Small electronics firms, repair shops and college workshops build boards in batches of ten to a few hundred. Hand placing is too slow for them, and a production line is too large and too dear. They need a desktop SMT pick-and-place machine with two nozzles, which picks parts from tape and sets them on a pasted board. It sells through equipment dealers at the cheap end of its market, so cost comes before speed.

The machine stands on a bench in a normal workshop and runs for hours with its operator nearby. There is no computer at the bench. Parts come on EIA-481 tape on 178 mm reels, mostly 8 mm wide, and a few ICs come loose. Users already own nozzles of the Juki 500 pattern. The stop button must cut the power of everything that moves.

The maker is a sheet-metal and machining shop that will build 400 a year. It can't pay for moulds or casting tools, and a few fitters assemble everything by hand.

| Need | Target or limit |
|---|---|
| Largest board | 280 mm wide, 400 mm deep, 1.6 mm thick |
| Tallest part, carried over others as tall | 5 mm |
| Heaviest part | 5 g on each nozzle |
| Reels ready at once | at least 24, for tapes from 8 to 24 mm |
| Cover film | must peel at seals of up to 1.3 N |
| Loose ICs | at least 8 |
| Placing error | 0.2 mm |
| Placing rate, average | 2,000 parts an hour |
| Bench space, reels included | 1,250 wide × 950 deep × 450 mm high |
| Mass without reels | 65 kg |
| Supply | 220 V, 150 W |

# The design

**Where 24 reels can go**

The reels set the layout. A reel for 8 mm tape can be 14.4 mm wide, so tapes of 8 and 12 mm get 16 mm each, and wider ones 24 mm. Reels for 12 mm tape can overhang their lanes, so the seven wider reels share one slot in the rack. Twenty tapes of 8 mm, four of 12, two of 16 and one of 24 make 27 lanes, in a bank 472 mm long. That suits a board 400 mm deep, so the bank runs front to back on the left, with the reels in a separate rack beside it.

Splitting the lanes between both sides would shorten the bank. But a second rack, 236 mm wide, would take the 1,100 mm layout to over 1,300 mm.

Moving the board fore and aft, and the head only crosswise, also loses: the head would then reach just one lane of this bank. So the board stands still, a bridge runs fore and aft, and the head runs across it. The stops allow 538 mm and 430 mm.

**Feeding and peeling**

A powered feeder for each lane means 27 motors and drivers, too much for a cheap machine. One pin on the head can do the work: it drops into a sprocket hole and the head drags the tape along. Sprung steel fingers press on each tape with up to about 6 N, to keep it where the pin leaves it. The pin is 3 mm tool steel, hardened to 56 HRC, with a 1.2 mm tip. Even with 6 N of drag acting 1.7 mm below the tip's root, the stress is 10.2 / 0.17 = 60 MPa. A solenoid pushes the pin down with 2 N at full gap, where the return spring asks 0.7 N.

The cover film needs a steady pull however often a lane is used. All 27 film wheels sit on one shaft and slip between washers at 2.2 N. At a radius of 22 mm they ask 27 × 2.2 × 0.022 = 1.3 N m. The motor gives 0.42 N m through a 4:1 belt, or 1.7 N m. Friction on the way leaves an estimated 1.4 N at the seal. Spent tape turns down through the deck round a 26 mm radius and leaves by a chute on the right.

**Bridge and drives**

I use round 12 mm shafts and ball bushings, because profile rails need long, straight milled seats. The head weighs an estimated 1.7 kg. Shared evenly by two X shafts over 506 mm, it would bend them 0.11 mm if their ends are free to tilt; the front one bends rather more, because the nozzles hang ahead of it. 8 mm shafts would bend five times as much. The Y shafts span 601 mm. With the head at the right, half the bridge's 4 kg and nine tenths of the head put 35 N on the right one, and the X motor adds some. It sags at least 0.7 mm with free ends, and a quarter of that if the posts hold it rigidly. The sprung nozzles take up this height.

Both sides of the bridge have a belt, joined by an 8 mm cross shaft. Driving one side only would let the head's inertia skew the bridge. Twenty teeth of 3 mm pitch move it 60 mm a turn.

- **Y:** 5.7 kg at 5 m/s² asks 29 N plus friction. The motor gives 0.75 N m at speed, or 79 N.
- **X:** 1.7 kg asks 9 N. The motor gives 58 N.

The right pulley has a clamping hub, so the bridge can be squared before the hub is tightened.

**Two nozzles, one lifting motor**

The nozzles never go down together, so one motor turns a rocker whose rollers press either slide down. An arm of 20 mm swung 45° gives 14.1 mm, in 45 / 700 = 0.064 s. A spring lifts each slide with 4.7 N at the top and 7.8 N at the bottom. That asks at most 0.12 N m of the motor's 0.25. Two lifting motors would add weight and a driver for no gain.

Each nozzle turns on a hollow-shaft stepper, with its air led through the shaft. Holder and part have an inertia of about 10⁻⁶ kg m², so 1,000 rad/s² takes 0.001 N m of the 0.014 available.

A camera would correct a part that sits askew, but it needs computing power and money. So far, only the tape pocket holds the part in place.

**What carries it, and how it is made**

Everything that must line up stands on one milled 10 mm aluminium plate. It has room for dowels 6 mm deep from above and for screw heads let in 5.2 mm from below. The shell under it is 1.5 mm steel, laser-cut, folded, welded and powder-coated. A folded deck would save weight, but it would need separate bosses for all those seats.

At 400 a year the shop's own machines settle the rest:

- Posts, carriages, head parts and levers are milled from 6061 and anodised, with inside corners that suit an end mill.
- Film wheels, spacers, brass nozzle holders and acetal rollers are turned.
- Brackets and chain trays are folded stainless; the hatch and electrics tray are galvanised.
- Return springs are coiled wire.
- Motors, guide shafts, bearings, belts, pumps, valves and the touchscreen are bought.

The board lies on the ledges of two rails. The rear one slides on four 6 mm rods, and a spring presses it on the board with 10 N. Ten shallow pockets for loose ICs lie in front, each with one corner relieved, so that an IC can be pushed right into it. To their right, two nozzles with a 3 mm bore stand in blind holes in the deck.

**Cables, assembly and service**

The harness leaves the shell at the rear and enters a 40 mm chain beside the right Y shaft, then a 32 mm chain behind the head. The thickest cable in both is 7 mm. It may bend to 35 mm, and the tighter chain bends to 42.

Supply, drivers, pumps, valves and controller sit on one tray. Seven screws free the hatch, and the tray then slides out 350 mm on its service loops.

The fitters build the shell and tray first, then the deck with posts, lanes and board holder. The peeler and the bridge with its head are built aside and set on. The Y shafts are then slid through posts and carriages. The Y belts, chains and cables follow, then the head cover and hatch, and the rack is set beside the machine. Last, the two 3 mm nozzles are put in their holes.

**Against the targets**

- **Board:** met. From the stop, both nozzles reach 321 × 479 mm, and the rails take 314 × 512 mm.
- **5 mm parts:** met. A raised tip stands 12.7 mm above the board, so two such parts pass with 2.7 mm between them, less about 1 mm where the shafts sag most.
- **5 g:** met with the 3 mm nozzles, which the user fits for heavy parts. The 1 mm tip holds 0.785 mm² × 0.07 N/mm² = 0.055 N against a weight of 0.049 N, which leaves too little for moving. A 3 mm tip holds 7.07 × 0.07 = 0.49 N, ten times the weight. Sideways, 5 m/s² on both axes asks 0.035 N, and even a friction of 0.2 gives 0.2 × (0.49 − 0.05) = 0.09 N.
- **Reels and loose ICs:** met, 27 and 10.
- **Cover film:** to be tested. The estimated margin is only 0.1 N; if it fails, the set collar must press the wheels harder.
- **0.2 mm:** missed in the loosest pockets. EIA-481 lets a part in 8 or 12 mm tape shift by up to 0.5 mm, so it can lie 0.25 mm off the middle. A camera or centring jaws must be added. The rest is to be tested. A full motor step is 60 / 200 = 0.3 mm, so this depends on microstepping, and any play in the tape pocket adds to the error. A loose IC 6 mm wide could lie (16 − 6) / 2 = 5 mm off the middle of its pocket, so the user pushes it into the relieved corner, and the controller reckons its middle from there. If its width varies by ±0.2 mm, the middle shifts by 0.1 mm, which leaves 0.1 mm for the machine. The strip's screw holes let it sit (4.5 − 4) / 2 = 0.25 mm to either side, so the corners' place must be measured on each machine and stored in its controller. Trials must show whether picking from there holds 0.2 mm.
- **2,000 an hour:** to be tested. For a pair of parts at mid-board, travel takes 0.72 s, four dips 0.51 s and two pin strokes 0.16 s. Of the 3.6 s allowed, 2.2 s remain for acceleration, settling and changing lanes. Some 5,000 an hour is out of reach.
- **Space:** met, about 1,100 × 842 × 380 mm over rack and harness.
- **Mass:** met, 56 kg.
- **Supply:** 220 V is met, 4% under the bought supply's 230 V. 150 W isn't shown: that supply can give 200 W, so the loads must be added up, then measured.
- **Stop button:** two relays in series cut motors, pumps, valves and solenoid; to be tested.
- **Cost:** not costed; parts and labour must be priced before release.
- **No computer:** screen, card reader and controller are built in; their software must still be written.
- **Juki 500 nozzles:** met, an 8 mm bore takes their 7.98 mm shank.
- **Hours beside an operator:** not shown. Heat in the fanless shell must be worked out, and whether a bridge that can push with 209 N needs a guard.

Three more weak spots stay open. There are no encoders, so a lost step goes unseen until the next homing; the controller must home before each board, or the axes need encoders. The Y shafts are slender, and how far their slope shifts the nozzles must be worked out. The right-hand Y pulleys' flanges pass the chain tray's brackets with only 0.3 mm to spare, so those brackets must be flat, and need a window cut beside the pulleys, long enough to clear the clamping hub's screw too.

design.py (build123d, millimetres) builds the pieces and their assembly, and ends with product, the parts list, where each made piece names the folder of its shop programs. Its other words: bodies: what moves as one, the first standing still; joins: how the copies of a body hold; joints: a tree, each at 0 in the pose drawn; stops: copies that meet at the end of a range; couples: gears, screws, belts and cables; followers: pushed along until they touch; springs: their two ends; cables: drawn only; order: each copy with the way it comes from, and how far; show: about six seconds of the product at work; yearly: how many are made in a year; spec: the ratings, loads, sizes and flows of such a product; drives: what moves each axis; tools: tool points with their payload. Part 1 of 4:

FILE: design.py
"""Benchtop SMT placement robot with two nozzles, drag-pin tape feed and a reel rack."""

import functools
import math

from build123d import *


X, Y, Z, ORIGIN = Vector(1, 0, 0), Vector(0, 1, 0), Vector(0, 0, 1), Vector(0, 0, 0)
CUT = Mode.SUBTRACT
BOTH = (-1, 1)
PITCH = {2: 0.4, 2.5: 0.45, 3: 0.5, 4: 0.7, 5: 0.8, 6: 1, 8: 1.25}
FINE = {5: 0.5, 12: 1}  # the pitches of the barrel sensors (IEC 60947-5-2) and of the solenoid's nose
CLEAR = {2: 2.4, 2.5: 2.9, 3: 3.4, 4: 4.5, 5: 5.5}
COUNTERBORE = {3: (6, 3.2), 4: (8, 4.2), 5: (9.5, 5.2)}
CLINCH = {3: (4.2, 6.3, 1.5), 4: (5.4, 7.9, 2), 5: (6.4, 8.7, 2)}  # shank, body, height
DRILL_POINT, LEAD_IN, COVER_PLAY = 140, 0.4, 0.3  # the play is for a welded cover's tolerance and its paint

# Shell
HALF_WIDTH, DEPTH, SHELL_BOTTOM, SHELL_TOP, SHEET = 305, 750, 20, 172, 1.5
INSIDE = HALF_WIDTH - SHEET
LIP_TOP, NOSE_Y, NOSE_Z, PANEL_LEAN, FLANGE = 49, -13, 67, 35, 22
PANEL_TOP_Y = NOSE_Y + (SHELL_TOP - NOSE_Z) * math.tan(math.radians(PANEL_LEAN))
PANEL = Plane((0, NOSE_Y, NOSE_Z)).rotated((90 - PANEL_LEAN, 0, 0))  # y runs up the slope
SCREEN_AT, SCREEN, CARD_AT, CARD_SLOT, STOP_AT, STOP_HOLE = (-5, 65), (154, 86), (107, 69), (3, 28), (205, 70), 22.3
SCREEN_STUDS = [(SCREEN_AT[0] + i * 89, SCREEN_AT[1] + j * 38) for i in BOTH for j in BOTH]
CARD_STUDS = [(CARD_AT[0], CARD_AT[1] + j * 24) for j in BOTH]
OVERLAY, STOP_COLLAR, STOP_KEY = 0.5, 14, (3.2, 12.95)  # the key notch of IEC 60947-5-1
SWITCH_AT, SWITCH_HOLE = (59, 94), (22, 28)
INLET_AT, INLET_HOLE, EARTH_AT, DECK_EARTH = (200, 70), (47, 28), (255, 50), (215, 712)
GROMMETS, GROMMET_HOLES = [(x, 137) for x in (-277, 257)], (20, 28)
HATCH_X, HATCH_TOP, HATCH_LAP = (-284, 134), 108, 7
HATCH_SCREWS = [(x + k * HATCH_LAP, z) for x, k in zip(HATCH_X, BOTH) for z in (40, 100)] + [(sum(HATCH_X) / 2, HATCH_TOP + HATCH_LAP)]
RECESS_Y, RECESS_Z, RIM, CHUTE_SLOPE, CHUTE_SHEET = (108, 604), 95, 18, 6, 1.2
RAMP_X = (-132, -88)
CHUTE_SCREWS = [(x, y) for x in (-100, 200) for y in (RECESS_Y[0] - 12, RECESS_Y[1] + 12)]
FOOT, FOOT_HEIGHT = 100, SHELL_BOTTOM - SHEET
FEET = [(k * 243, y) for k in BOTH for y in (61, 662)]
FLOOR_SCREWS = [(k * 292, y) for k in BOTH for y in (160, 560)] + [(0, 13), (160, DEPTH - 13)]

# Electrics, all on one tray that is drawn out by the rear hatch
TRAY_X, TRAY_Y, TRAY_Z, TRAY_SHEET, TRAY_LIP = (-280, 130), (330, DEPTH), 28.5, 2, 48
TRAY_TOP = TRAY_Z + TRAY_SHEET
TRAY_BUTTONS, TRAY_SCREWS = ([(x, at) for x in (TRAY_X[0] + 24, TRAY_X[1] - 24)] for at in (TRAY_Y[0] + 10, TRAY_LIP - 7))
SUPPLY_AT, SUPPLY_EARS = (-5, 645), 112
DRIVERS_AT, DRIVER_EARS = [(70, 510), (-20, 510)], 56
PUMPS_AT, PUMP_EARS = [(-245, 660), (-200, 660), (-155, 660)], 40
VALVES_AT, VALVE_EARS = [(-20, 385), (40, 385)], 24
CONTROLLER_AT, CONTROLLER, BOARD, BOARD_LIFT = (-175, 470), (170, 130), 1.6, 8
CONTROLLER_HOLES = [(i * 80, j * 60) for i in BOTH for j in BOTH] + [(66, 5), (-68, 20), (8, 60), (16, -60)]
SOCKETS = {  # on the controller
    "24 V in": (59, 58), "stop": (32, 58), "screen": (-64, 58), "card": (-44, 58), "X supply": (78, 14), "Y supply": (78, -2), "X signals": (78, -19), "Y signals": (78, -39),
    "X home": (-78, 34), "Y home": (-78, 19), "vacuum 1": (-78, 4), "vacuum 2": (-78, -11), "head motors": (-36, -57), "head signals": (-4, -57), "peeler": (34, -57),
    "pump 1": (27, 22), "pump 2": (41, 22), "pump 3": (27, 10), "valve 1": (41, 10), "valve 2": (27, -2)}
HEAD_SOCKETS = {"motors": (5, 14), "signals": (-16, 14), "Z": (24, 3), "R1": (12, 3), "R2": (-24, 3), "solenoid": (22, -7), "pin up": (12, -7), "Z home": (-3, -7), "pointer": (-16, -7)}

# Deck and Y axis
DECK, DECK_FRONT = 10, 63
DECK_TOP = SHELL_TOP + DECK
FRONT_DECK_SCREWS, REAR_DECK_SCREWS = [(k * x, 69) for x in (97, 293) for k in BOTH], [(k * 277, 739) for k in BOTH]
DECK_SCREWS = FRONT_DECK_SCREWS + REAR_DECK_SCREWS
TAPE_SLOT_X, DOWEL, DOWEL_DEPTH, DECK_THREAD = (-131, -110), 4, 6, 12.5
DIAMOND_PINS = {DOWEL: (3.93, 1), 3: (2.97, 0.8)}  # by the shank: the head across its lands, and their width
SHAFT, Y_SHAFT_X, Y_SHAFT_Z, PULLEY_Z = 12, 270, 239, 222
FRONT_POST_Y, REAR_POST_Y, POST_WIDTH, POST_DEPTH, POST_HEIGHTS = 87, 712, 32, 24, (73, 78)
POST_SCREWS, POST_CLAMP_Z, BRACKET_SCREWS, Y_SENSOR_Z = (-15, 7), 68, [(-6, 29), (8, 29)], 60
POST_DOWELS = [(-20, -7.5), (12, 7.5)]
BUSH, BUSH_LENGTH, Y_BUFFER, X_BUFFER = 21, 57, 3, 4  # LM12LUU
AXLE, BEARING, BEARING_WIDTH, BEARING_FLANGE, PRESS = 8, 16, 5, (18, 1.1), 0.01  # F688
FLAT, NEMA23_FLANGE, NEMA23_REACH = 0.5, 5, 21  # the depth of a flat under a set screw; the motors' flange and shaft
TOOTH, PULLEY_TEETH, BELT_WIDTH, BELT_BACK = 3, 20, 15, 1.5  # HTD 3M
LEAD = TOOTH * PULLEY_TEETH
PULLEY_TIP = (LEAD / math.pi - 0.76) / 2
BELT_MID = PULLEY_TIP + BELT_BACK / 2
Y_MOTOR_X, MOUNT_SHEET, Y_MOUNT_SCREWS = -347, 4, [(-297, REAR_POST_Y + j * 22) for j in BOTH]
NEMA23, NEMA17, NEMA8 = (57, 47.14, 38.1, 4, 8), (42, 31, 22, 3, 5), (20, 16, 15, 2, 5)  # frame, holes, pilot, thread, shaft
Y_CHAIN_X, Y_TRAY_Z, Y_TRAY_SCREWS, Y_LOOP_Y, BRACKET_SHEET, ARM_SHEET = 330, 237, (-9, 9), 164, 2, 3
Y_CHAIN, X_CHAIN, CHAIN_PITCH, CHAIN_PLATE = (40, 20, 50), (32, 15, 42), 20, 2  # width, height, bend radius

# Bridge; its origin lies midway between the X shafts
BRIDGE = Vector(0, 195, 266)
X_SHAFT_Y, CARRIAGE_HALF, CARRIAGE_Y, CARRIAGE_Z = 16, 17, (-27, 30), (-48, 12)
TOWER_Y, TOWER_TOP, ARM_END, X_PULLEY_Z, MOTOR_PLATE = -2, 46, 68, 33, 7
HOOD_TOP, HOOD_SHEET, HOOD_SCREW, X_SENSOR_AT = 67, 1, (-14, 17), (1, -8)
SKIRT_BOTTOM, SKIRT_SCREWS = -6, [(29, 7), (62, 7)]  # the right hood's outer side comes down over the carriage
BUSH_SCREW, AXLE_SUNK, FLAG_SCREWS = -18, {-1: 4, 1: 1}, [(-19, -13), (-7, -13)]
X_SENSOR_GAP, Y_SENSOR_GAP = 1.5, 2  # from each home sensor to its target, with the axis at its buffer
CLAMP_LENGTH, CLAMP_HEIGHT, CLAMP_SCREW, CLAMP_PITCH, CLAMP_SHIFT = 22, 18, 9.5, 12, 15.5
TAKE_UP, DRAW_SCREWS = 6, [(j * 4.8, CLAMP_HEIGHT - BELT_WIDTH / 2) for j in BOTH]
X_CHAIN_Y, X_TRAY_Z, X_TRAY_SCREWS, X_CHAIN_END = 56.5, 0.5, [(47, 7.5), (59, 7.5)], 203
X_TRAY_HOLES = [(-9, y) for y, _ in X_TRAY_SCREWS]  # on the left carriage
CLIPS_X, CLIP_Z, CLIP_REACH, SENSOR_LEAD = range(-240, 181, 105), 7.3, 4.5, 2.6  # they hold the X home sensor's lead off the tray's rear wall
EDGE_STRIP_X = (X_CHAIN_END + 2, 240)  # where the cables come over the tray's rear edge
ARM_SCREWS_Z = (28, 42)

# Head; its origin lies on the same line, in the middle of the cover
HEAD = BRIDGE + Vector(-113, 0, 0)
HEAD_HALF, BLOCK_Y, BLOCK_Z, PLATE_FRONT, PLATE_Z = 34, (-31, 34), 14, -39, (-23.5, 112.5)
NOZZLE_X, NOZZLE_Y, NOZZLE_TIP, PIN_X, STROKE = (-8, 14), -74, -52.8, -27, 10  # the tip is measured from its motor's face
ROCKER_X, ROCKER_Z, ROCKER_ARM, ROCKER_SWING, ROLLER = sum(NOZZLE_X) / 2, 82, 20, 45, 10  # 14 mm of stroke, to 1.2 below the tapes' ledges
RAIL_Z, RAIL_HOLES, GUIDE_Z, GUIDE_LENGTH, GUIDE_HEIGHT = (8, 63), (13, 28, 43, 58), 48.75, 22.5, 8  # MGN7C
RAIL_BACK, GUIDE_RAIL, GROOVE_PLAY = PLATE_FRONT + 0.5, 7, 0.3  # the rails lie in grooves
SLIDE_BACK = RAIL_BACK - GUIDE_HEIGHT
SLIDE_WEB, SHELF, FOOT_TOP, Z_SPRING_Y, Z_SPRING_Z = 9.8, 5, -17.5, -52, (-19, 22.5)
SHELF_TOP = 2.5  # the R motors stand on it, so high that a 5.5 mm part is carried over another
SHELF_BOTTOM = SHELF_TOP - SHELF
PLATE_SCREWS, PLATE_DOWELS = [(k * 22, j * 10.5) for k in BOTH for j in BOTH], [(k * 29, -10.5) for k in BOTH]
FOOT_SCREWS, COVER_SCREWS = [(k * 14, FOOT_TOP - 3) for k in BOTH], [(-35, -16), (30, 9)]
SPACERS, SPACER_LENGTH, HEAD_BOARD = [(k * 28, z) for k in BOTH for z in (56, 90)], 45, (64, 42)
DRAG_PIN, PIN_TIP_Z, PIN_BUSH, PIN_COLLAR = 3, -54.5, (6, 9, 2.5, 8), (10, 6)  # the bush's shank, head, head height and length, to DIN 172
PIN_BOSS_Z, PIN_COLLAR_Z, SOLENOID_X, SOLENOID_Z, SOLENOID_ARM = 0, 25, -24, 53, 6
PIN_BUFFER, PIN_OVERRUN = (8, 5), 0.2  # the sleeve that stops the pin's collar, and its play at the end of the solenoid's stroke
SOLENOID_SCREWS, SOLENOID_LEADS = [(x, SOLENOID_Z - SOLENOID_ARM / 2) for x in (-30.5, -22.5)], (-22.5, 70)
PIN_SENSOR_Z, Z_SENSOR_Z, SENSOR_LENGTH, TUBES_X, TUBES_Z = PIN_COLLAR_Z + PIN_COLLAR[1] / 2, 107.8, 40, (27, 31.4), 97.4
POINTER_AT = (27, -46)
COVER_SHEET, BACK_SHEET, BACK_SCREWS, X_LOOP_X, X_ARM_X, X_ARM_END = 1, 2, [(k * 20, -7) for k in BOTH], -88, -28, 86
COVER_LINE = [(-91, -21), (-85, 114, 20), (6, 114, 3), (16, 101, 3), (36, 101), (36, -21)]

# Tape lanes: twenty of 8 mm, four of 12, two of 16 and one of 24. EIA-481 tape has its sprocket holes left of its way, which is the rear edge
STATION, FIRST_LANE, SPROCKET = 16, 120, 1.75
TAPES = [8] * 20 + [12] * 4 + [16] * 2 + [24]
WIDE_STATION, STAY, BAY = 24, 8, 10  # a stay follows every tenth lane
ROOMS = [STATION if w < 16 else WIDE_STATION for w in TAPES]
LANES = [FIRST_LANE + sum(ROOMS[:i]) + i // BAY * STAY + room / 2 for i, room in enumerate(ROOMS)]
STAYS = [y - (STATION + STAY) / 2 for y in LANES[BAY::BAY]]
LAST_LANE = LANES[-1] + WIDE_STATION / 2
LANE_X, LANE_TOP, GROOVE, TAPE, FILM, LANE_MARGIN = (-245, -147), 204.2, 1.4, 0.8, 0.1, 8
PICK_X, PEEL_X, COMB_SHEET, PEEL_SHEET, PEEL_HALF, CHANNEL = -192, -204, 0.3, 1, 7, 8
COMB_X, FINGER, FINGER_SET = LANE_X[1] - PEEL_HALF, 13, 2.7  # the set: how much lower than it is drawn a free finger stands
DEFLECTOR_RADIUS, DEFLECTOR_ANGLE, DEFLECTOR_END = 26, 60, 174  # EIA-481 lets tape bend to 25
DEFLECTOR_SHEET = 2  # stiff enough to keep the comb down between its screws
STRIP_SCREWS = sorted([LANES[i] + ROOMS[i] / 2 for i in (0, 4, 14, 24)] + STAYS + [LAST_LANE + 4])
LANE_SCREWS, LANE_DOWELS = ([(x, y) for x in xs for y in (FIRST_LANE - 2, STRIP_SCREWS[-2])] for xs in ((-230, -175), (-190,)))

# Peeler; its origin lies on the wheel shaft
PEELER = Vector(-379, 0, 266)
CHEEK, CHEEK_Y, WHEEL, PINCH, PINCH_ANGLE, LEVER_TILT, LEVER_NOSE = 6, (116, 633), 44, 18, 65, 15, 33
PINCH_AT = Vector((WHEEL + PINCH) / 2, 0, 0).rotate(Axis.Y, -PINCH_ANGLE)
LEVERS = Pos(PINCH_AT) * Rot(0, LEVER_TILT, 0) * Pos(-LEVER_NOSE, 0, 0)  # the pivot rod, x along the levers
PIVOT, SPRING_BAR, SPRING_BAR_AT, LEVER_SPRING_Z, LEVER_LIFT = 8, 12, (-18, -12), (-8, 14), 12
TIE_RODS, MOUNT_X, MOUNT_HEIGHT, MOUNT_SCREWS = [(16, -72), (51, -55)], (-305, -281), 12, (200, 360, 520)
PEELER_MOTOR_AT, BIG_TEETH, SMALL_TEETH, PEELER_BELT, PEELER_PULLEY_Y = (-16, -99.2), 60, 15, 10, 618  # belt 318-3M
WHEEL_BEARING, WHEEL_FLAT, FLAT_START, WASHER, SLEEVE, END_PLAY, STACK_SPRING = 21, 5, 6, 1, 15, 0.3, 8  # 6801
WHEEL_BUSH, BUSH_FLANGE, FILM_GUIDE = 14, 1, 12
STACK_SHIM = (18, 0.5)  # DIN 988; each bay of wheels is made up with as many shims as bring the sleeve to its place in the stay

# Board holder
RAIL_X, RAIL_Y, RAIL_TOP, STRIP_END, STRIP_DEPTH, RAIL_WIDTH = (-120, 200), 96, 203, 136, 30, 20
ROD, RODS_X, ROD_Z, ROD_BLOCK_Y, BOARD_GAP = 6, (-55, -11, 85, 135), 194, 668, 94
STRIP_SCREWS_X, RAIL_SCREWS_X, RAIL_DOWELS_X = (-97, 22), (-80, 180), (-110, 160)
BOARD_X, TOOLING_HOLES = -114, [(x + k * 3, 7) for x in (45, 172) for k in BOTH]  # the board's left edge lies at the front rail's stop
ROD_SEAT, ROD_BUSH = 10, (12, 19)  # LM6UU
JAW_GAP, JAW_PLAY, JAW_SPRING, JAW_SCREW_X, RAIL_CLAMP = 4, 1, 12, -43, (8, 20)  # the clamp's wall round its rod, and its depth
SUPPORTS = [(29, 158), (71, 158), (116, 158), (-26, 310), (29, 310), (71, 310)]
HEAVY_NOZZLES, NOZZLE_HOLE = [(156, 80), (184, 80)], (8.2, 8)  # where they stand in the deck; the holes' diameter and depth

# Reel rack; its origin lies just under the front end plate
RACK = Vector(-627, 86, 8)
RACK_LENGTH, RACK_FLOOR, RACK_SOLE, RACK_WALL, RACK_SHEET, REEL, REEL_ROD = 700, 24, 10, 117, 1.2, 178, 12
REEL_RODS, HANDLE_AT, HANDLE_HOLE = [(-60, 58), (84, 58)], (4, 171), (86, 28)
RACK_FEET, RACK_FOOT = [(x, y) for x in (-80, 97) for y in (45, RACK_LENGTH - 45)], round(RACK.Z + RACK_SOLE)
REEL_COMB_SCREWS = [(y, 151) for y in (26, 504)]
REEL_COMB_X, REEL_COMB_Z, REEL_COMB_SHEET = (68, 104), (144, 162), 2  # the teeth's tips and roots; the comb's foot and top
REEL_CHEEKS, REEL_PLAY = 6.4, 0.4  # an EIA-481 reel is up to so much wider than its tape
REEL_SLOTS = [(i, i + 1) for i in range(0, TAPES.count(8), 2)] + [range(TAPES.count(8), len(TAPES))]  # the lanes whose reels share a slot


def facing(point, way, x_way=None):
    """A place at point whose z axis runs along way."""
    return Plane(point, x_dir=x_way, z_dir=way).location


def outline(plane, corners):
    """A sketch through corners (u, v), or (u, v, radius) where one is rounded."""
    with BuildSketch(plane) as sketch:
        Polygon(*[c[:2] for c in corners], align=None)
        for c in corners:
            if len(c) > 2 and c[2]:
                fillet(sketch.vertices().sort_by_distance((*c[:2], 0))[0], c[2])
    return sketch.sketch


def prism(axis, start, end, corners, mode=Mode.ADD):
    """Extrudes an outline along x (corners in y, z), y (in x, z) or z (in x, y)."""
    plane, way = {"x": (Plane.YZ.offset(start), X), "y": (Plane.XZ.offset(-start), Y), "z": (Plane.XY.offset(start), Z)}[axis]
    extrude(outline(plane, corners), end - start, dir=way, mode=mode)


def span(u0, u1, v0, v1, radius=0):
    return [(u0, v0, radius), (u1, v0, radius), (u1, v1, radius), (u0, v1, radius)]


def about(centre, size, radius=0):
    return span(centre[0] - size[0] / 2, centre[0] + size[0] / 2, centre[1] - size[1] / 2, centre[1] + size[1] / 2, radius)


def square(pitch, centre=(0, 0)):
    return [(centre[0] + i * pitch / 2, centre[1] + j * pitch / 2) for i in BOTH for j in BOTH]


def block(x0, x1, y0, y1, z0, z1, mode=Mode.ADD):
    with Locations(((x0 + x1) / 2, (y0 + y1) / 2, (z0 + z1) / 2)):
        Box(abs(x1 - x0), abs(y1 - y0), abs(z1 - z0), mode=mode)


def rounds(d, points, way, length, mode=Mode.ADD):
    with Locations(*[facing(p, way) for p in points]):
        Cylinder(d / 2, length, align=(Align.CENTER, Align.CENTER, Align.MIN), mode=mode)


def cones(d0, d1, points, way, length, mode=Mode.ADD):
    with Locations(*[facing(p, way) for p in points]):
        Cone(d0 / 2, d1 / 2, length, align=(Align.CENTER, Align.CENTER, Align.MIN), mode=mode)


def turned(profile, mode=Mode.ADD):
    """Revolves a profile of (diameter, z) about the z axis."""
    revolve(outline(Plane.XZ, [(d / 2, z) for d, z in profile]), Axis.Z, mode=mode)


def bent(axis, start, end, line, thickness, radius=None):
    """Bent sheet: one face follows line, the metal lies on its right. A third number is a bend's outer radius."""
    points = [Vector(*p[:2]) for p in line]
    rights = [(b - a).normalized().cross(Z) for a, b in zip(points, points[1:])]
    near, far = [], []
    for i, p in enumerate(points):
        a, b = rights[max(i - 1, 0)], rights[min(i, len(rights) - 1)]
        q = p + (a + b) * (thickness / (1 + a.dot(b)))
        outer = line[i][2] if len(line[i]) > 2 else (radius or thickness) + thickness
        radii = (0, 0) if i in (0, len(rights)) else (outer, outer - thickness) if a.cross(b).Z < 0 else (outer - thickness, outer)
        near.append((p.X, p.Y, radii[0]))
        far.append((q.X, q.Y, radii[1]))
    prism(axis, start, end, near + far[::-1])


def hand(k, line):
    """The line of a bent sheet as it is (k = 1), or mirrored (k = -1)."""
    return [(k * p[0], *p[1:]) for p in line][::k]


def point_depth(d):
    return d / 2 / math.tan(math.radians(DRILL_POINT / 2))


def pierce(d, points, way, depth):
    """Holes that are cut like an outline, by laser or end mill."""
    rounds(d, points, way, depth, CUT)


def drill(d, points, way, depth, flat=False):
    rounds(d, points, way, depth, CUT)
    if not flat:
        cones(d, 0, [Vector(p) + way * depth for p in points], way, point_depth(d), CUT)


def countersink(d, points, way):
    cones(d, 0, points, way, d / 2, CUT)


def tap(m, points, way, depth, fine=False):
    """A thread, and its tap drill three pitches deeper."""
    pitch = (FINE if fine else PITCH)[m]
    core = round(m - pitch, 2)
    rounds(m, points, way, depth, CUT)
    rounds(core, points, way, depth + 3 * pitch, CUT)
    cones(core, 0, [Vector(p) + way * (depth + 3 * pitch) for p in points], way, point_depth(core), CUT)


def seat(d, points, way, depth):
    """A reamed or bored H7 hole with its lead-in."""
    rounds(d, points, way, depth, CUT)
    cones(d + 2 * LEAD_IN, d, points, way, LEAD_IN, CUT)


def ream(d, points, way, depth):
    """A blind H7 hole for a dowel or rod, and its pilot drill 1.5 deeper."""
    seat(d, points, way, depth)
    drill(round(d, 1) - 0.2, points, way, depth + 1.5)


def blend(edges, radius):
    """Edges that are rounded on the polishing wheel."""
    fillet(edges, radius)


def slit(centre, normal, way, width, length, depth):
    """A saw cut that starts at centre and goes in along way."""
    with Locations(facing(centre, way, normal)):
        Box(width, length, depth, align=(Align.CENTER, Align.CENTER, Align.MIN), mode=CUT)


def sunk(m, points, way, depth):
    """Holes for ISO 10642 screws."""
    drill(CLEAR[m], points, way, depth)
    countersink(2.24 * m + 0.1, points, way)


def bored(m, points, way, depth):
    """Holes for ISO 4762 screws with their heads let in."""
    drill(CLEAR[m], points, way, depth)
    drill(COUNTERBORE[m][0], points, way, COUNTERBORE[m][1], flat=True)


def on_x(x, points):
    return [(x, *p) for p in points]


def on_y(y, points):
    return [(p[0], y, p[1]) for p in points]


def on_z(z, points):
    return [(*p, z) for p in points]


def on_panel(points, lift=0):
    return [PANEL.from_local_coords((*p, lift)) for p in points]


def ears(centre, reach, along_x=False):
    return [(centre[0] + k * reach * along_x, centre[1] + k * reach * (not along_x)) for k in BOTH]


# ---------------------------------------------------------------- shell

FRONT_LINE = [(0, SHELL_BOTTOM), (0, LIP_TOP), (NOSE_Y, NOSE_Z), (PANEL_TOP_Y, SHELL_TOP)]
KEY_NOTCH = about((STOP_AT[0], STOP_AT[1] + STOP_KEY[1] / 2), STOP_KEY)


def make_front_panel():
    with BuildPart() as p:
        bent("x", -INSIDE, INSIDE, [(FLANGE, SHELL_BOTTOM), *FRONT_LINE, (PANEL_TOP_Y + FLANGE, SHELL_TOP)], SHEET)
        for centre, size in ((SCREEN_AT, (SCREEN[0] + 1, SCREEN[1] + 1)), (CARD_AT, CARD_SLOT)):
            extrude(outline(PANEL, about(centre, size, 1)), SHEET, dir=-PANEL.z_dir, mode=CUT)
        pierce(STOP_HOLE, on_panel([STOP_AT]), -PANEL.z_dir, SHEET)
        extrude(outline(PANEL, KEY_NOTCH), SHEET, dir=-PANEL.z_dir, mode=CUT)
        pierce(3, on_panel(SCREEN_STUDS + CARD_STUDS), -PANEL.z_dir, SHEET)
        pierce(CLINCH[4][0], on_z(SHELL_TOP, FRONT_DECK_SCREWS), -Z, SHEET)
        pierce(CLINCH[4][0], on_z(SHELL_BOTTOM, FLOOR_SCREWS[4:5]), Z, SHEET)
    return p.part


def make_overlay():
    with BuildPart() as p:
        prism("z", 0, OVERLAY, span(-INSIDE + 1, INSIDE - 1, 3, 125, 2))
        prism("z", 0, OVERLAY, about(SCREEN_AT, SCREEN, 1), CUT)
        prism("z", 0, OVERLAY, about(CARD_AT, CARD_SLOT, 1), CUT)
        pierce(STOP_HOLE, on_z(0, [STOP_AT]), Z, OVERLAY)
        prism("z", 0, OVERLAY, KEY_NOTCH, CUT)
    return p.part


def side_wall(k, top_flange_from):
    wall, relief, rear = k * HALF_WIDTH, 3 * SHEET, DEPTH - FLANGE - 3
    with BuildPart() as p:
        prism("x", k * INSIDE, wall, [*[(*c, 2 * SHEET) for c in FRONT_LINE], (DEPTH, SHELL_TOP), (DEPTH, SHELL_BOTTOM)])
        block(k * INSIDE, wall, FLANGE + 3 - SHEET, rear + SHEET, SHELL_BOTTOM, SHELL_BOTTOM + relief, CUT)
        bent("y", FLANGE + 3, rear, hand(k, [(HALF_WIDTH, SHELL_BOTTOM + 10), (HALF_WIDTH, SHELL_BOTTOM), (HALF_WIDTH - FLANGE, SHELL_BOTTOM)]), SHEET)
        block(k * INSIDE, wall, top_flange_from - SHEET, rear + SHEET, SHELL_TOP - relief, SHELL_TOP, CUT)
        bent("y", top_flange_from, rear, hand(k, [(HALF_WIDTH - FLANGE, SHELL_TOP), (HALF_WIDTH, SHELL_TOP), (HALF_WIDTH, SHELL_TOP - 10)]), SHEET)
        pierce(CLINCH[4][0], on_z(SHELL_BOTTOM, [s for s in FLOOR_SCREWS if s[0] * k > 0]), Z, SHEET)
        if k > 0:
            prism("x", INSIDE, wall, span(RECESS_Y[0] - 2, RECESS_Y[1] + 2, RECESS_Z - 2, SHELL_TOP + 10, 1), CUT)
            prism("x", INSIDE, wall, about(SWITCH_AT, SWITCH_HOLE), CUT)
    return p.part


def make_left_wall():
    return side_wall(-1, 90)


def make_right_wall():
    return side_wall(1, RECESS_Y[1] + 28)


def make_rear_wall():
    with BuildPart() as p:
        bent("x", -INSIDE, INSIDE, [(DEPTH - FLANGE, SHELL_TOP), (DEPTH, SHELL_TOP), (DEPTH, SHELL_BOTTOM), (DEPTH - FLANGE, SHELL_BOTTOM)], SHEET)
        prism("y", DEPTH - SHEET, DEPTH, about(INLET_AT, INLET_HOLE, 1), CUT)
        block(*HATCH_X, DEPTH - FLANGE, DEPTH, SHELL_BOTTOM, HATCH_TOP, CUT)
        for d, at in zip(GROMMET_HOLES, on_y(DEPTH, GROMMETS)):
            pierce(d, [at], -Y, SHEET)
        pierce(CLINCH[4][0], on_y(DEPTH, HATCH_SCREWS), -Y, SHEET)
        pierce(4, on_y(DEPTH, [EARTH_AT]), -Y, SHEET)
        pierce(CLINCH[4][0], on_z(SHELL_TOP, REAR_DECK_SCREWS), -Z, SHEET)
        pierce(CLINCH[4][0], on_z(SHELL_BOTTOM, FLOOR_SCREWS[5:]), Z, SHEET)
        with BuildSketch(Plane.XZ.offset(-DEPTH)):
            with Locations((sum(HATCH_X) / 2, 143)), GridLocations(14, 1, 20, 1):
                SlotOverall(30, 4, rotation=90)
        extrude(amount=SHEET, mode=CUT)
    return p.part


def make_hatch():
    with BuildPart() as p:
        prism("y", DEPTH, DEPTH + SHEET, span(HATCH_X[0] - 2 * HATCH_LAP, HATCH_X[1] + 2 * HATCH_LAP, SHELL_BOTTOM, HATCH_TOP + 2 * HATCH_LAP, 4))
        pierce(CLEAR[4], on_y(DEPTH, HATCH_SCREWS + TRAY_SCREWS), Y, SHEET)
        with BuildSketch(Plane.XZ.offset(-DEPTH)):
            with Locations((sum(HATCH_X) / 2, 75)), GridLocations(14, 1, 20, 1):
                SlotOverall(50, 4, rotation=90)
        extrude(amount=-SHEET, mode=CUT)
    return p.part


def make_bottom_cover():
    with BuildPart() as p:
        prism("z", FOOT_HEIGHT, SHELL_BOTTOM, span(-HALF_WIDTH + 4, HALF_WIDTH - 4, 4, DEPTH - 4, 5))
        pierce(CLEAR[4], on_z(FOOT_HEIGHT, FLOOR_SCREWS), Z, SHEET)
        pierce(CLINCH[5][0], on_z(FOOT_HEIGHT, FEET), Z, SHEET)
        pierce(CLINCH[4][0], on_z(FOOT_HEIGHT, TRAY_BUTTONS), Z, SHEET)
        with BuildSketch(Plane.XY.offset(FOOT_HEIGHT)):
            with Locations((-60, 260)), GridLocations(14, 1, 16, 1):
                SlotOverall(70, 4, rotation=90)
        extrude(amount=SHEET, mode=CUT)
    return p.part


UNIT_SCREWS = ears(SUPPLY_AT, SUPPLY_EARS, True) + [s for units, reach in ((DRIVERS_AT, DRIVER_EARS), (PUMPS_AT, PUMP_EARS), (VALVES_AT, VALVE_EARS)) for at in units for s in ears(at, reach)]
CONTROLLER_SCREWS = [(CONTROLLER_AT[0] + x, CONTROLLER_AT[1] + y) for x, y in CONTROLLER_HOLES]


def make_electrics_tray():
    """A drawer on two skids, with the hatch for its front. Its leads let it come out 350 mm, and the whole controller with it."""
    (x0, x1), (y0, y1) = TRAY_X, TRAY_Y
    with BuildPart() as p:
        bent("y", y0, y1 - 8, [(x0, SHELL_BOTTOM), (x0, TRAY_TOP), (x1, TRAY_TOP), (x1, SHELL_BOTTOM)], TRAY_SHEET)
        bent("x", x0 + 10, x1 - 10, [(y1, TRAY_LIP), (y1, TRAY_Z), (y0, TRAY_Z)], TRAY_SHEET)
        pierce(CLINCH[4][0], on_y(y1, TRAY_SCREWS), -Y, TRAY_SHEET)
        pierce(CLINCH[3][0], on_z(TRAY_Z, CONTROLLER_SCREWS + UNIT_SCREWS), Z, TRAY_SHEET)
        for x, y in TRAY_BUTTONS:  # flared slots, which slide under the heads of two keyhole standoffs
            prism("z", TRAY_Z, TRAY_TOP, [(x - 4.5, TRAY_Y[0]), (x + 4.5, TRAY_Y[0]), (x + 1.7, y - 4), (x + 1.7, y + 2.5, 1.5), (x - 1.7, y + 2.5, 1.5), (x - 1.7, y - 4)], CUT)
    return p.part


def make_chute():
    """Spent tape is pushed down the ramp and along the floor, and is pulled off at the right."""
    t, (y0, y1), (head, foot), rim = CHUTE_SHEET, RECESS_Y, RAMP_X, SHELL_TOP - 3 * CHUTE_SHEET
    slope = Plane((HALF_WIDTH, 0, RECESS_Z)).rotated((0, CHUTE_SLOPE, 0))
    floor_z = lambda x: RECESS_Z + (HALF_WIDTH - x) * math.tan(math.radians(CHUTE_SLOPE))
    with BuildPart() as trough:
        bent("x", foot - HALF_WIDTH + 4, 0, [(y0, 20), (y0, 0), (y1, 0), (y1, 20)], t)
    with BuildPart() as p:
        add(slope.location * trough.part)
        block(HALF_WIDTH, HALF_WIDTH + 20, y0 - 5, y1 + 5, 0, SHELL_TOP, CUT)
        for wall in (y0 - t, y1):
            prism("y", wall, wall + t, [(head, rim - 4), (foot - 8, floor_z(foot - 8) + 3), (HALF_WIDTH, RECESS_Z + 3), (HALF_WIDTH, rim), (head, rim)])
        bent("x", head + 10, HALF_WIDTH - 30, [(y0 - 20, SHELL_TOP), (y0, SHELL_TOP), (y0, SHELL_TOP - 10)], t)
        bent("x", head + 10, HALF_WIDTH - 30, [(y1, SHELL_TOP - 10), (y1, SHELL_TOP), (y1 + 20, SHELL_TOP)], t)
        bent("y", y0 + 3, y1 - 3, [(head, rim + 2), (foot, floor_z(foot)), (foot + 20, floor_z(foot + 20))], t)
        pierce(CLEAR[4], on_z(SHELL_TOP, CHUTE_SCREWS), -Z, t)
    return p.part


def make_chute_rim():
    y0, y1 = RECESS_Y
    with BuildPart() as p:
        prism("x", HALF_WIDTH, HALF_WIDTH + CHUTE_SHEET, [(y0 - RIM, SHELL_TOP), (y0 - RIM, RECESS_Z - RIM, 3), (y1 + RIM, RECESS_Z - RIM, 3), (y1 + RIM, SHELL_TOP),
                                                          (y1, SHELL_TOP), (y1, RECESS_Z, 1), (y0, RECESS_Z, 1), (y0, SHELL_TOP)])
    return p.part


# ---------------------------------------------------------------- deck and Y axis

POST_HOLES = [(k * (Y_SHAFT_X + x), y) for k in BOTH for x in POST_SCREWS for y in (FRONT_POST_Y, REAR_POST_Y)]
HOLDER_HOLES = [(x, RAIL_Y + RAIL_WIDTH / 2) for x in RAIL_SCREWS_X] + [(x, ROD_BLOCK_Y + 14) for x in RODS_X]
MOUNT_HOLES = [(sum(MOUNT_X) / 2, y) for y in MOUNT_SCREWS]
RAIL_DOWELS = [(x, RAIL_Y + RAIL_WIDTH / 2) for x in RAIL_DOWELS_X]
DECK_DOWELS = [(k * (Y_SHAFT_X + x), y + k * off) for k in BOTH for y in (FRONT_POST_Y, REAR_POST_Y) for x, off in POST_DOWELS] + [LANE_DOWELS[0], RAIL_DOWELS[0]]
DECK_DIAMONDS = {LANE_DOWELS[1]: Y, RAIL_DOWELS[1]: X}  # the far pins of lane plate and front rail, and the way in which each is relieved


def make_deck():
    with BuildPart() as p:
        prism("z", SHELL_TOP, DECK_TOP, span(-HALF_WIDTH, HALF_WIDTH, DECK_FRONT, DEPTH, 2))
        prism("z", SHELL_TOP, DECK_TOP, span(*TAPE_SLOT_X, FIRST_LANE - 2, LAST_LANE + 6, 7), CUT)
        sunk(4, on_z(DECK_TOP, DECK_SCREWS), -Z, DECK)
        bored(5, on_z(SHELL_TOP, POST_HOLES + HOLDER_HOLES + LANE_SCREWS), Z, DECK)
        ream(DOWEL - 2 * PRESS, on_z(DECK_TOP, [*DECK_DOWELS, *DECK_DIAMONDS]), -Z, DOWEL_DEPTH)
        tap(4, on_z(DECK_TOP, Y_MOUNT_SCREWS + MOUNT_HOLES + CHUTE_SCREWS + [DECK_EARTH]), -Z, DECK)
        drill(NOZZLE_HOLE[0], on_z(DECK_TOP, HEAVY_NOZZLES), -Z, NOZZLE_HOLE[1], flat=True)
    return p.part


def bearing_bore(start, way, length, sunk_by=0):
    """Reamed through in one pass, for a flanged bearing at each end."""
    d, t = BEARING_FLANGE
    if sunk_by:
        drill(d + 3, [start], way, sunk_by, flat=True)
    drill(d + 0.8, [start], way, t + sunk_by, flat=True)
    drill(d + 0.8, [Vector(start) + way * length], -way, t, flat=True)
    seat(BEARING - PRESS, [Vector(start) + way * (t + sunk_by)], way, length - t - sunk_by)


def post(height, bracket_side):
    """Stands on z = 0 under its Y shaft; +x is the outer side."""
    w, d, shaft_z, axle_z = POST_WIDTH / 2, POST_DEPTH / 2, Y_SHAFT_Z - DECK_TOP, PULLEY_Z - DECK_TOP
    clamp = [(j * 7, POST_CLAMP_Z) for j in BOTH]
    with BuildPart() as p:
        prism("y", -d, d, [(-w - 8, 0), (w, 0), (w, height, 1), (-w, height, 1), (-w, 27, 4.5), (-w - 8, 27, 1)])
        seat(SHAFT, [(0, -d, shaft_z)], Y, POST_DEPTH)
        bearing_bore((w, 0, axle_z), -X, POST_WIDTH)
        bored(3, on_x(-w, clamp), X, w - 0.5)
        tap(3, on_x(w, clamp), -X, w - 0.5)
        tap(5, [(x, 0, 0) for x in POST_SCREWS], Z, DECK_THREAD)
        ream(DOWEL, on_z(0, POST_DOWELS), Z, DOWEL_DEPTH + 1)
        tap(4, on_y(bracket_side * d, BRACKET_SCREWS), Y * -bracket_side, 8)
        if bracket_side < 0:
            tap(3, on_x(w, [(j * 7, Y_SENSOR_Z) for j in BOTH]), -X, 6)
        slit((0, 0, height), X, -Z, 1.5, POST_DEPTH, height - shaft_z - 4)
    return p.part


def make_front_post():
    return post(POST_HEIGHTS[0], -1)


def make_rear_post():
    return post(POST_HEIGHTS[1], 1)


def bar(d, length, thread=0):
    """A chamfered length of bar along z, from 0; thread: tapped at both ends."""
    with BuildPart() as p:
        turned([(0, 0), (d - 1, 0), (d, 0.5), (d, length - 0.5), (d - 1, length), (0, length)])
        if thread:
            tap(thread, [(0, 0, 0)], Z, 12)
            tap(thread, [(0, 0, length)], -Z, 12)
    return p.part


def flatted(d, length, height, start, thread=0):
    """A bar with a flat on its +x side, from start to its far end."""
    with BuildPart() as p:
        add(bar(d, length, thread))
        block(height, d, -d, d, start, length, CUT)
    return p.part


AXLE_FLAT = AXLE / 2 - FLAT
CROSS_SHAFT_X = (Y_MOTOR_X + NEMA23_REACH + 2, Y_SHAFT_X + POST_WIDTH / 2 + 29)
IDLER_AXLE = 60
CROSS_FLAT, JACK_FLAT, IDLER_FLAT = CROSS_SHAFT_X[1] - CROSS_SHAFT_X[0] - 20, 44, 40  # where the flats start


def make_cross_shaft():
    """The flat takes the coupling and the left pulley; the right pulley's slit hub is clamped on the round, once the bridge is square."""
    return flatted(AXLE, CROSS_SHAFT_X[1] - CROSS_SHAFT_X[0], AXLE_FLAT, CROSS_FLAT)


def make_jack_shaft():
    return flatted(AXLE, ARM_END + MOTOR_PLATE - NEMA23_REACH - 1 - CARRIAGE_Y[0] - AXLE_SUNK[1], AXLE_FLAT, JACK_FLAT)


def make_idler_axle():
    """Ground to g6, it slides into its bearings by hand. A washer on one end and the pulley on the other keep it there."""
    with BuildPart() as p:
        add(flatted(AXLE, IDLER_AXLE, AXLE_FLAT, IDLER_FLAT))
        tap(5, [ORIGIN], Z, 9)
    return p.part


def make_y_motor_mount():
    t, y = MOUNT_SHEET, REAR_POST_Y
    with BuildPart() as p:
        bent("y", y - 31, y + 31, [(-289, DECK_TOP), (Y_MOTOR_X, DECK_TOP), (Y_MOTOR_X, PULLEY_Z + 34)], t)
        pierce(NEMA23[2] + 0.3, [(Y_MOTOR_X, y, PULLEY_Z)], X, t)
        tap(4, on_x(Y_MOTOR_X, square(NEMA23[1], (y, PULLEY_Z))), X, t)
        pierce(CLEAR[4], on_z(DECK_TOP, Y_MOUNT_SCREWS), Z, t)
    return p.part


def belt_grip(bottom, side):
    """One end of the belt lies along x in the slit, its teeth in the seven drilled grooves."""
    top = CLAMP_HEIGHT
    prism("z", bottom, top, span(-CLAMP_LENGTH / 2, CLAMP_LENGTH / 2, -8, side, 1))
    drill(2, [(i * TOOTH, 1, top) for i in range(-3, 4)], -Z, BELT_WIDTH)
    slit((0, 0, top), Y, -Z, BELT_BACK, CLAMP_LENGTH, BELT_WIDTH)


def make_belt_clamp():
    """Bolted on z = 0."""
    with BuildPart() as p:
        belt_grip(0, CLAMP_SCREW + 4.5)
        bored(3, [(k * CLAMP_PITCH / 2, CLAMP_SCREW, CLAMP_HEIGHT) for k in BOTH], -Z, CLAMP_HEIGHT)
        tap(3, on_x(CLAMP_LENGTH / 2, DRAW_SCREWS), -X, 12)
    return p.part


def make_belt_tensioner():
    """Takes the belt's other end. Two screws draw it toward the clamp, over 6 mm or two teeth, and their nuts lock them."""
    with BuildPart() as p:
        belt_grip(0.5, 8)
        drill(3.2, on_x(CLAMP_LENGTH / 2, DRAW_SCREWS), -X, CLAMP_LENGTH)
    return p.part


Y_TRAY_ENDS = (FRONT_POST_Y - 4, REAR_POST_Y + 4)


def tray_bracket(k):
    """On the post's front (k = -1) or rear face, which is y = 0."""
    t, top = BRACKET_SHEET, Y_TRAY_Z - DECK_TOP
    reach = Y_CHAIN_X - Y_SHAFT_X
    with BuildPart() as p:
        prism("y", 0, k * t, [(-13, 23, 4), (48, 23, 8), (reach + 17, top - 8), (reach + 17, top - 5), (20, top - 5), (12, 38, 3), (-13, 38, 4)])
        bent("x", 20, reach + 17, hand(-k, [(-t, top - 6), (-t, top), (15, top)]), t)
        pierce(CLEAR[4], on_y(0, BRACKET_SCREWS), Y * k, t)
        pierce(CLINCH[3][0], [(reach + x, -k * 8, top) for x in Y_TRAY_SCREWS], -Z, t)
    return p.part


def make_front_tray_bracket():
    return tray_bracket(-1)


def make_rear_tray_bracket():
    return tray_bracket(1)


def make_y_chain_tray():
    w = Y_CHAIN[0] / 2 + 3
    with BuildPart() as p:
        bent("y", Y_TRAY_ENDS[0] - 6, Y_TRAY_ENDS[1] + 14, [(w + 2, 14), (w + 2, 0), (-w, 0), (-w, 14)], SHEET)
        pierce(CLEAR[3], [(x, y, 0) for x in Y_TRAY_SCREWS for y in Y_TRAY_ENDS], Z, SHEET)
    return p.part


# ---------------------------------------------------------------- bridge

CLAMP_Y = {k: sum(CARRIAGE_Y) / 2 + k * CLAMP_SHIFT for k in BOTH}
CLAMP_Z = PULLEY_Z + BELT_MID - BRIDGE.Z
PLATE_HOLES = [(k * 8, 4) for k in BOTH]
LEFT_HOOD_END, RIGHT_HOOD_END = CARRIAGE_Y[1] + 3, ARM_END - 0.5


def carriage(k):
    """Its Y bushing lies on x = 0; k = 1 is the right one. The left one's arm lies under the X chain's tray, clear of the chain's bend."""
    w, (y0, y1), (z0, z1), tower = CARRIAGE_HALF, CARRIAGE_Y, CARRIAGE_Z, CARRIAGE_HALF - HOOD_SHEET - COVER_PLAY
    arm = [(ARM_END, z1)] if k > 0 else [(ARM_END, X_TRAY_Z), (LEFT_HOOD_END, X_TRAY_Z, 5.5), (LEFT_HOOD_END, z1)]
    with BuildPart() as p:
        prism("x", -w, w, [(y0, z0), (y1, z0), (y1, -4, 6.5), (ARM_END, -4), *arm, (TOWER_Y, z1, 5.5), (TOWER_Y, TOWER_TOP, 2), (y0, TOWER_TOP, 2)])
        for j in BOTH[:1] if k > 0 else BOTH:
            block(j * tower, j * w, y0, TOWER_Y + 6, z1, TOWER_TOP, CUT)
            tap(3, on_x(j * tower, [HOOD_SCREW]), X * -j, 7)
        seat(BUSH, [(0, y0, Y_SHAFT_Z - BRIDGE.Z)], Y, BUSH_LENGTH)
        seat(SHAFT, [(-k * w, j * X_SHAFT_Y, 0) for j in BOTH], X * k, 2 * w)
        tap(4, [(k * 8, X_SHAFT_Y, z1)], -Z, 7)
        tap(4, [(k * 8, y0, 0)], Y, 6)
        bearing_bore((0, y0, X_PULLEY_Z), Y, TOWER_Y - y0, AXLE_SUNK[k])
        tap(4, [(-k * w, BUSH_SCREW, Y_SHAFT_Z - BRIDGE.Z)], X * k, w - BUSH / 2 + 0.5)
        tap(3, [(k * w, CLAMP_Y[k] + j * CLAMP_PITCH / 2, CLAMP_Z - CLAMP_SCREW) for j in BOTH], X * -k, 7)
        if k > 0:
            tap(3, on_x(-w, X_TRAY_SCREWS), X, 6)
            tap(4, on_y(ARM_END, PLATE_HOLES), -Y, 9)
            tap(3, on_x(w, FLAG_SCREWS), -X, 6)
            tap(3, on_x(w, SKIRT_SCREWS), -X, 5)
        else:
            tap(3, on_z(X_TRAY_Z, X_TRAY_HOLES), -Z, X_TRAY_Z + 4)
            drill(CLEAR[5], [(-w, *X_SENSOR_AT)], X, 20)
            tap(5, [(w, *X_SENSOR_AT)], -X, 14, fine=True)
    return p.part


def make_left_carriage():
    return carriage(-1)


def make_right_carriage():
    return carriage(1)


def make_home_flag():
    """The steel target of the Y home sensor, on the right carriage."""
    x, y = CARRIAGE_HALF, CARRIAGE_Y[0]
    with BuildPart() as p:
        bent("z", -25.5, -8, [(x + 11, y), (x, y), (x, FLAG_SCREWS[1][0] + 5)], SHEET)
        pierce(CLEAR[3], on_x(x, FLAG_SCREWS), X, SHEET)
    return p.part


def make_x_motor_plate():
    w, y0, y1 = NEMA23[0] / 2 + 1, ARM_END, ARM_END + MOTOR_PLATE
    with BuildPart() as p:
        prism("y", y0, y1, span(-w, w, -4, X_PULLEY_Z + w, 3))
        seat(NEMA23[2], [(0, y1, X_PULLEY_Z)], -Y, MOTOR_PLATE)
        tap(4, on_y(y1, square(NEMA23[1], (0, X_PULLEY_Z))), -Y, MOTOR_PLATE)
        bored(4, on_y(y1, PLATE_HOLES), -Y, MOTOR_PLATE)
        tap(3, [(w, (y0 + y1) / 2, z) for z in ARM_SCREWS_Z], -X, 6)
    return p.part


def hood_line(rear):
    return [(CARRIAGE_Y[0] - HOOD_SHEET, SKIRT_BOTTOM), (CARRIAGE_Y[0] - HOOD_SHEET, HOOD_TOP, 20), (rear, HOOD_TOP)]


def hood_top(rear, right):
    """right: where its right side begins."""
    with BuildPart() as p:
        bent("x", HOOD_SHEET - CARRIAGE_HALF, right, hood_line(rear), HOOD_SHEET)
    return p.part


def hood_side(rear, window, bottom=CARRIAGE_Z[1], holes=(HOOD_SCREW,)):
    """window: the belt leaves through it, and it is open below, so that the hood drops on."""
    with BuildPart() as p:
        prism("x", 0, HOOD_SHEET, [(CARRIAGE_Y[0] - HOOD_SHEET, bottom), *hood_line(rear)[1:], (rear, bottom)])
        if window:
            prism("x", 0, HOOD_SHEET, span(0, 20, 0, 47, 1.5), CUT)
        pierce(CLEAR[3], on_x(0, holes), X, HOOD_SHEET)
    return p.part


def make_left_hood_top():
    return hood_top(LEFT_HOOD_END, CARRIAGE_HALF - HOOD_SHEET)


def make_left_hood_inner():
    return hood_side(LEFT_HOOD_END, True)


def make_left_hood_outer():
    return hood_side(LEFT_HOOD_END, False)

def make_right_hood_top():
    return hood_top(RIGHT_HOOD_END, CARRIAGE_HALF)


def make_right_hood_inner():
    return hood_side(RIGHT_HOOD_END, True)


def make_right_hood_outer():
    return hood_side(RIGHT_HOOD_END, False, SKIRT_BOTTOM, SKIRT_SCREWS)


X_END_HOLES = [(X_CHAIN_END - 7, X_CHAIN_Y + j * 5) for j in BOTH]
X_TRAY_Y = (X_CHAIN_Y - X_CHAIN[0] / 2 - 0.5, X_CHAIN_Y + X_CHAIN[0] / 2 + 1 + SHEET)


def make_x_chain_tray():
    """Its left end runs on flat over the carriage: with the head at its left stop the chain's bend is centred on x = -252.5 and reaches -302."""
    end, (y0, y1) = Y_SHAFT_X - CARRIAGE_HALF, X_TRAY_Y
    with BuildPart() as p:
        bent("y", y0, ARM_END - 1, [(end, CARRIAGE_Z[1]), (end, X_TRAY_Z), (-Y_SHAFT_X - CARRIAGE_HALF, X_TRAY_Z)], SHEET)
        bent("x", -end, X_CHAIN_END - 5, [(y1, 11), (y1, X_TRAY_Z), (y0, X_TRAY_Z)], SHEET)
        drill(CLEAR[3], on_x(end, X_TRAY_SCREWS), -X, SHEET)
        pierce(CLEAR[3], [(x - Y_SHAFT_X, y, X_TRAY_Z) for x, y in X_TRAY_HOLES], Z, SHEET)
        pierce(CLINCH[3][0], on_z(X_TRAY_Z, X_END_HOLES), Z, SHEET)
    return p.part


Y_ARM_TOP = Y_TRAY_Z + SHEET + 2 * Y_CHAIN[2] - BRIDGE.Z
Y_CHAIN_END = Y_LOOP_Y + 54 - BRIDGE.Y  # 7 mm of the upper run are still straight at the front stop
Y_END_HOLES = [(Y_CHAIN_X - Y_SHAFT_X + x, Y_CHAIN_END - 7) for x in Y_TRAY_SCREWS]


def make_y_chain_arm():
    t, x, y = ARM_SHEET, NEMA23[0] / 2 + 1, ARM_END + MOTOR_PLATE / 2
    with BuildPart() as p:
        bent("y", Y_CHAIN_END - 20, Y_CHAIN_END + 14, [(x, Y_ARM_TOP - 8), (x, Y_ARM_TOP), (Y_CHAIN_X - Y_SHAFT_X + Y_CHAIN[0] / 2, Y_ARM_TOP)], t)
        prism("x", x, x + t, [(Y_CHAIN_END - 20, Y_ARM_TOP - 6), (y + 6, Y_ARM_TOP - 6, 4), (y + 6, ARM_SCREWS_Z[0] - 6, 3), (y - 6, ARM_SCREWS_Z[0] - 6, 3), (y - 6, Y_ARM_TOP - 22, 4), (Y_CHAIN_END - 20, Y_ARM_TOP - 22, 4)])
        pierce(CLEAR[3], [(x, y, z) for z in ARM_SCREWS_Z], X, t)
        tap(3, on_z(Y_ARM_TOP, Y_END_HOLES), -Z, t)
    return p.part


# ---------------------------------------------------------------- head

X_BELT_Y = TOWER_Y + 4
X_CLAMP_Z = X_PULLEY_Z - BELT_MID
Z_MOTOR_HOLES = square(NEMA17[1], (ROCKER_X, ROCKER_Z))
STOP_PINS = [(x + k * 6, GUIDE_Z + GUIDE_LENGTH / 2 + 1.5) for x, k in zip(NOZZLE_X, BOTH)]
GUIDE_HOLES = [(i * 6, GUIDE_Z + j * 4) for i in BOTH for j in BOTH]
ROLLER_Y = SLIDE_BACK - 1.5
ROCKER_Y = (2, 8)  # from the rollers: 0.5 behind the slides and 1 before the plate


def make_head_block():
    """Its two skirts fill the notches in the cover's sides."""
    (y0, y1), boss = BLOCK_Y, X_BELT_Y - 3
    with BuildPart() as p:
        block(-HEAD_HALF, HEAD_HALF, y0, y1, COVER_LINE[0][1], BLOCK_Z)
        block(4 - HEAD_HALF, HEAD_HALF - 4, y0, y1, COVER_LINE[0][1], -BLOCK_Z, CUT)
        block(CLAMP_SHIFT - 12, CLAMP_SHIFT + 12, boss - 10, boss, BLOCK_Z, X_CLAMP_Z + CLAMP_SCREW + 5)
        seat(BUSH, [(HEAD_HALF, j * X_SHAFT_Y, 0) for j in BOTH], -X, 2 * HEAD_HALF)
        tap(3, on_y(y0, PLATE_SCREWS), Y, 6)
        ream(3 - 2 * PRESS, on_y(y0, PLATE_DOWELS), Y, DOWEL_DEPTH)
        tap(3, [(BUSH_SCREW, j * X_SHAFT_Y, BLOCK_Z) for j in BOTH], -Z, BLOCK_Z - BUSH / 2 + 0.5)
        tap(3, [(CLAMP_SHIFT + k * CLAMP_PITCH / 2, boss, X_CLAMP_Z + CLAMP_SCREW) for k in BOTH], -Y, 10)
        tap(3, on_y(y1, BACK_SCREWS), -Y, 7)
        tap(4, [(-HEAD_HALF, *X_SENSOR_AT)], X, 9)  # a zinc-plated steel screw here, not a stainless one, is the X home sensor's target
        countersink(9.06, [(-HEAD_HALF, *X_SENSOR_AT)], X)
        for k in BOTH:
            tap(3, on_x(k * HEAD_HALF, COVER_SCREWS[1:]), X * -k, 6)
    return p.part


def make_head_plate():
    y0, y1 = PLATE_FRONT, BLOCK_Y[0]
    with BuildPart() as p:
        prism("y", y0, y1, span(-HEAD_HALF, HEAD_HALF, *PLATE_Z, 2))
        prism("y", y0, y1, span(TUBES_X[0] - 3, HEAD_HALF + 10, TUBES_Z - 2.8, PLATE_Z[1] + 10, 3.2), CUT)  # way for the tubes
        prism("y", y0, y1, span(-30, -19, 34, 45, 4.5), CUT)  # ways for the leads
        prism("y", y0, y1, span(22, 32, 24, 49, 4.5), CUT)
        drill(6, on_y(y0, [SOLENOID_LEADS]), Y, y1 - y0)
        for x in NOZZLE_X:  # each MGN7 rail is pushed against its groove's left flank as it is screwed down
            prism("y", y0, RAIL_BACK, span(x - GUIDE_RAIL / 2, x + GUIDE_RAIL / 2 + GROOVE_PLAY, RAIL_Z[0] - 3.5, RAIL_Z[1] + 3.5, 3.2), CUT)
        seat(NEMA17[2], [(ROCKER_X, y1, ROCKER_Z)], -Y, y1 - y0)
        seat(3, on_y(y1, PLATE_DOWELS), -Y, y1 - y0)
        bored(3, on_y(y0, Z_MOTOR_HOLES + PLATE_SCREWS), Y, y1 - y0)
        tap(2, [(x, RAIL_BACK, z) for x in NOZZLE_X for z in RAIL_HOLES], Y, y1 - RAIL_BACK)
        seat(3 - 2 * PRESS, on_y(y0, STOP_PINS), Y, y1 - y0)
        tap(3, on_y(y0, SPACERS), Y, y1 - y0)
        tap(5, on_y(y0, [(PIN_X, PIN_SENSOR_Z), (ROCKER_X, Z_SENSOR_Z)]), Y, y1 - y0, fine=True)
        drill(CLEAR[3], on_y(y0, FOOT_SCREWS + SOLENOID_SCREWS), Y, y1 - y0)
        for k in BOTH:
            tap(3, on_x(k * HEAD_HALF, COVER_SCREWS[:1]), X * -k, 6)
    return p.part


def make_head_foot():
    """Seats the Z springs, stops the slides and carries the laser pointer. Its boss holds the drag pin's two bushes in one reamed hole."""
    with BuildPart() as p:
        prism("z", PLATE_Z[0], FOOT_TOP, [(-HEAD_HALF, PLATE_FRONT), (-HEAD_HALF, NOZZLE_Y - 8, 3), (-20, NOZZLE_Y - 8, 3), (-20, -60, 4.5), (HEAD_HALF, -60, 3), (HEAD_HALF, PLATE_FRONT)])
        prism("z", FOOT_TOP, PIN_BOSS_Z, about((PIN_X, NOZZLE_Y), (14, 16), 3))
        drill(5.4, [(x, Z_SPRING_Y, FOOT_TOP) for x in NOZZLE_X], -Z, FOOT_TOP - Z_SPRING_Z[0], flat=True)
        seat(PIN_BUSH[0] - 2 * PRESS, [(PIN_X, NOZZLE_Y, PIN_BOSS_Z)], -Z, PIN_BOSS_Z - PLATE_Z[0])
        tap(6, on_z(FOOT_TOP, [POINTER_AT]), -Z, FOOT_TOP - PLATE_Z[0])
        tap(3, on_y(PLATE_FRONT, FOOT_SCREWS), -Y, 6)
    return p.part


def make_solenoid_arm():
    """Holds the solenoid above the R motors, where there is room for it."""
    x0, x1, neck = -HEAD_HALF, SOLENOID_X + 9, -19.5
    with BuildPart() as p:
        prism("z", SOLENOID_Z - SOLENOID_ARM, SOLENOID_Z, [(x0, PLATE_FRONT), (x0, NOZZLE_Y - 9, 6), (x1, NOZZLE_Y - 9, 6), (x1, NOZZLE_Y + 6, 6), (neck, NOZZLE_Y + 13, 8.5), (neck, PLATE_FRONT)])
        tap(12, [(SOLENOID_X, NOZZLE_Y, SOLENOID_Z)], -Z, SOLENOID_ARM, fine=True)
        tap(3, on_y(PLATE_FRONT, SOLENOID_SCREWS), -Y, 9)
    return p.part


def make_z_slide():
    web, top, rib = SLIDE_BACK - SLIDE_WEB, ROCKER_Z - ROLLER / 2, GUIDE_Z + GUIDE_LENGTH / 2
    with BuildPart() as p:
        prism("x", -10.5, 10.5, [(SLIDE_BACK, SHELF_BOTTOM), (SLIDE_BACK, top), (web, top), (web, SHELF_TOP, 4.5), (NOZZLE_Y - 11, SHELF_TOP), (NOZZLE_Y - 11, SHELF_BOTTOM)])
        prism("x", -10.5, -8.5, [(web, SHELF_BOTTOM), (SLIDE_BACK + 1.5, SHELF_BOTTOM), (SLIDE_BACK + 1.5, rib), (SLIDE_BACK, rib + 4, 8), (SLIDE_BACK, top), (web, top)])  # lies against the guide block's datum side
        seat(NEMA8[2], [(0, NOZZLE_Y, SHELF_BOTTOM)], Z, SHELF)
        drill(CLEAR[2], on_z(SHELF_BOTTOM, square(NEMA8[1], (0, NOZZLE_Y))), Z, SHELF)
        drill(CLEAR[2], on_y(SLIDE_BACK, GUIDE_HOLES), -Y, SLIDE_WEB)
        drill(5.4, [(0, Z_SPRING_Y, SHELF_BOTTOM)], Z, Z_SPRING_Z[1] - SHELF_BOTTOM, flat=True)
    return p.part
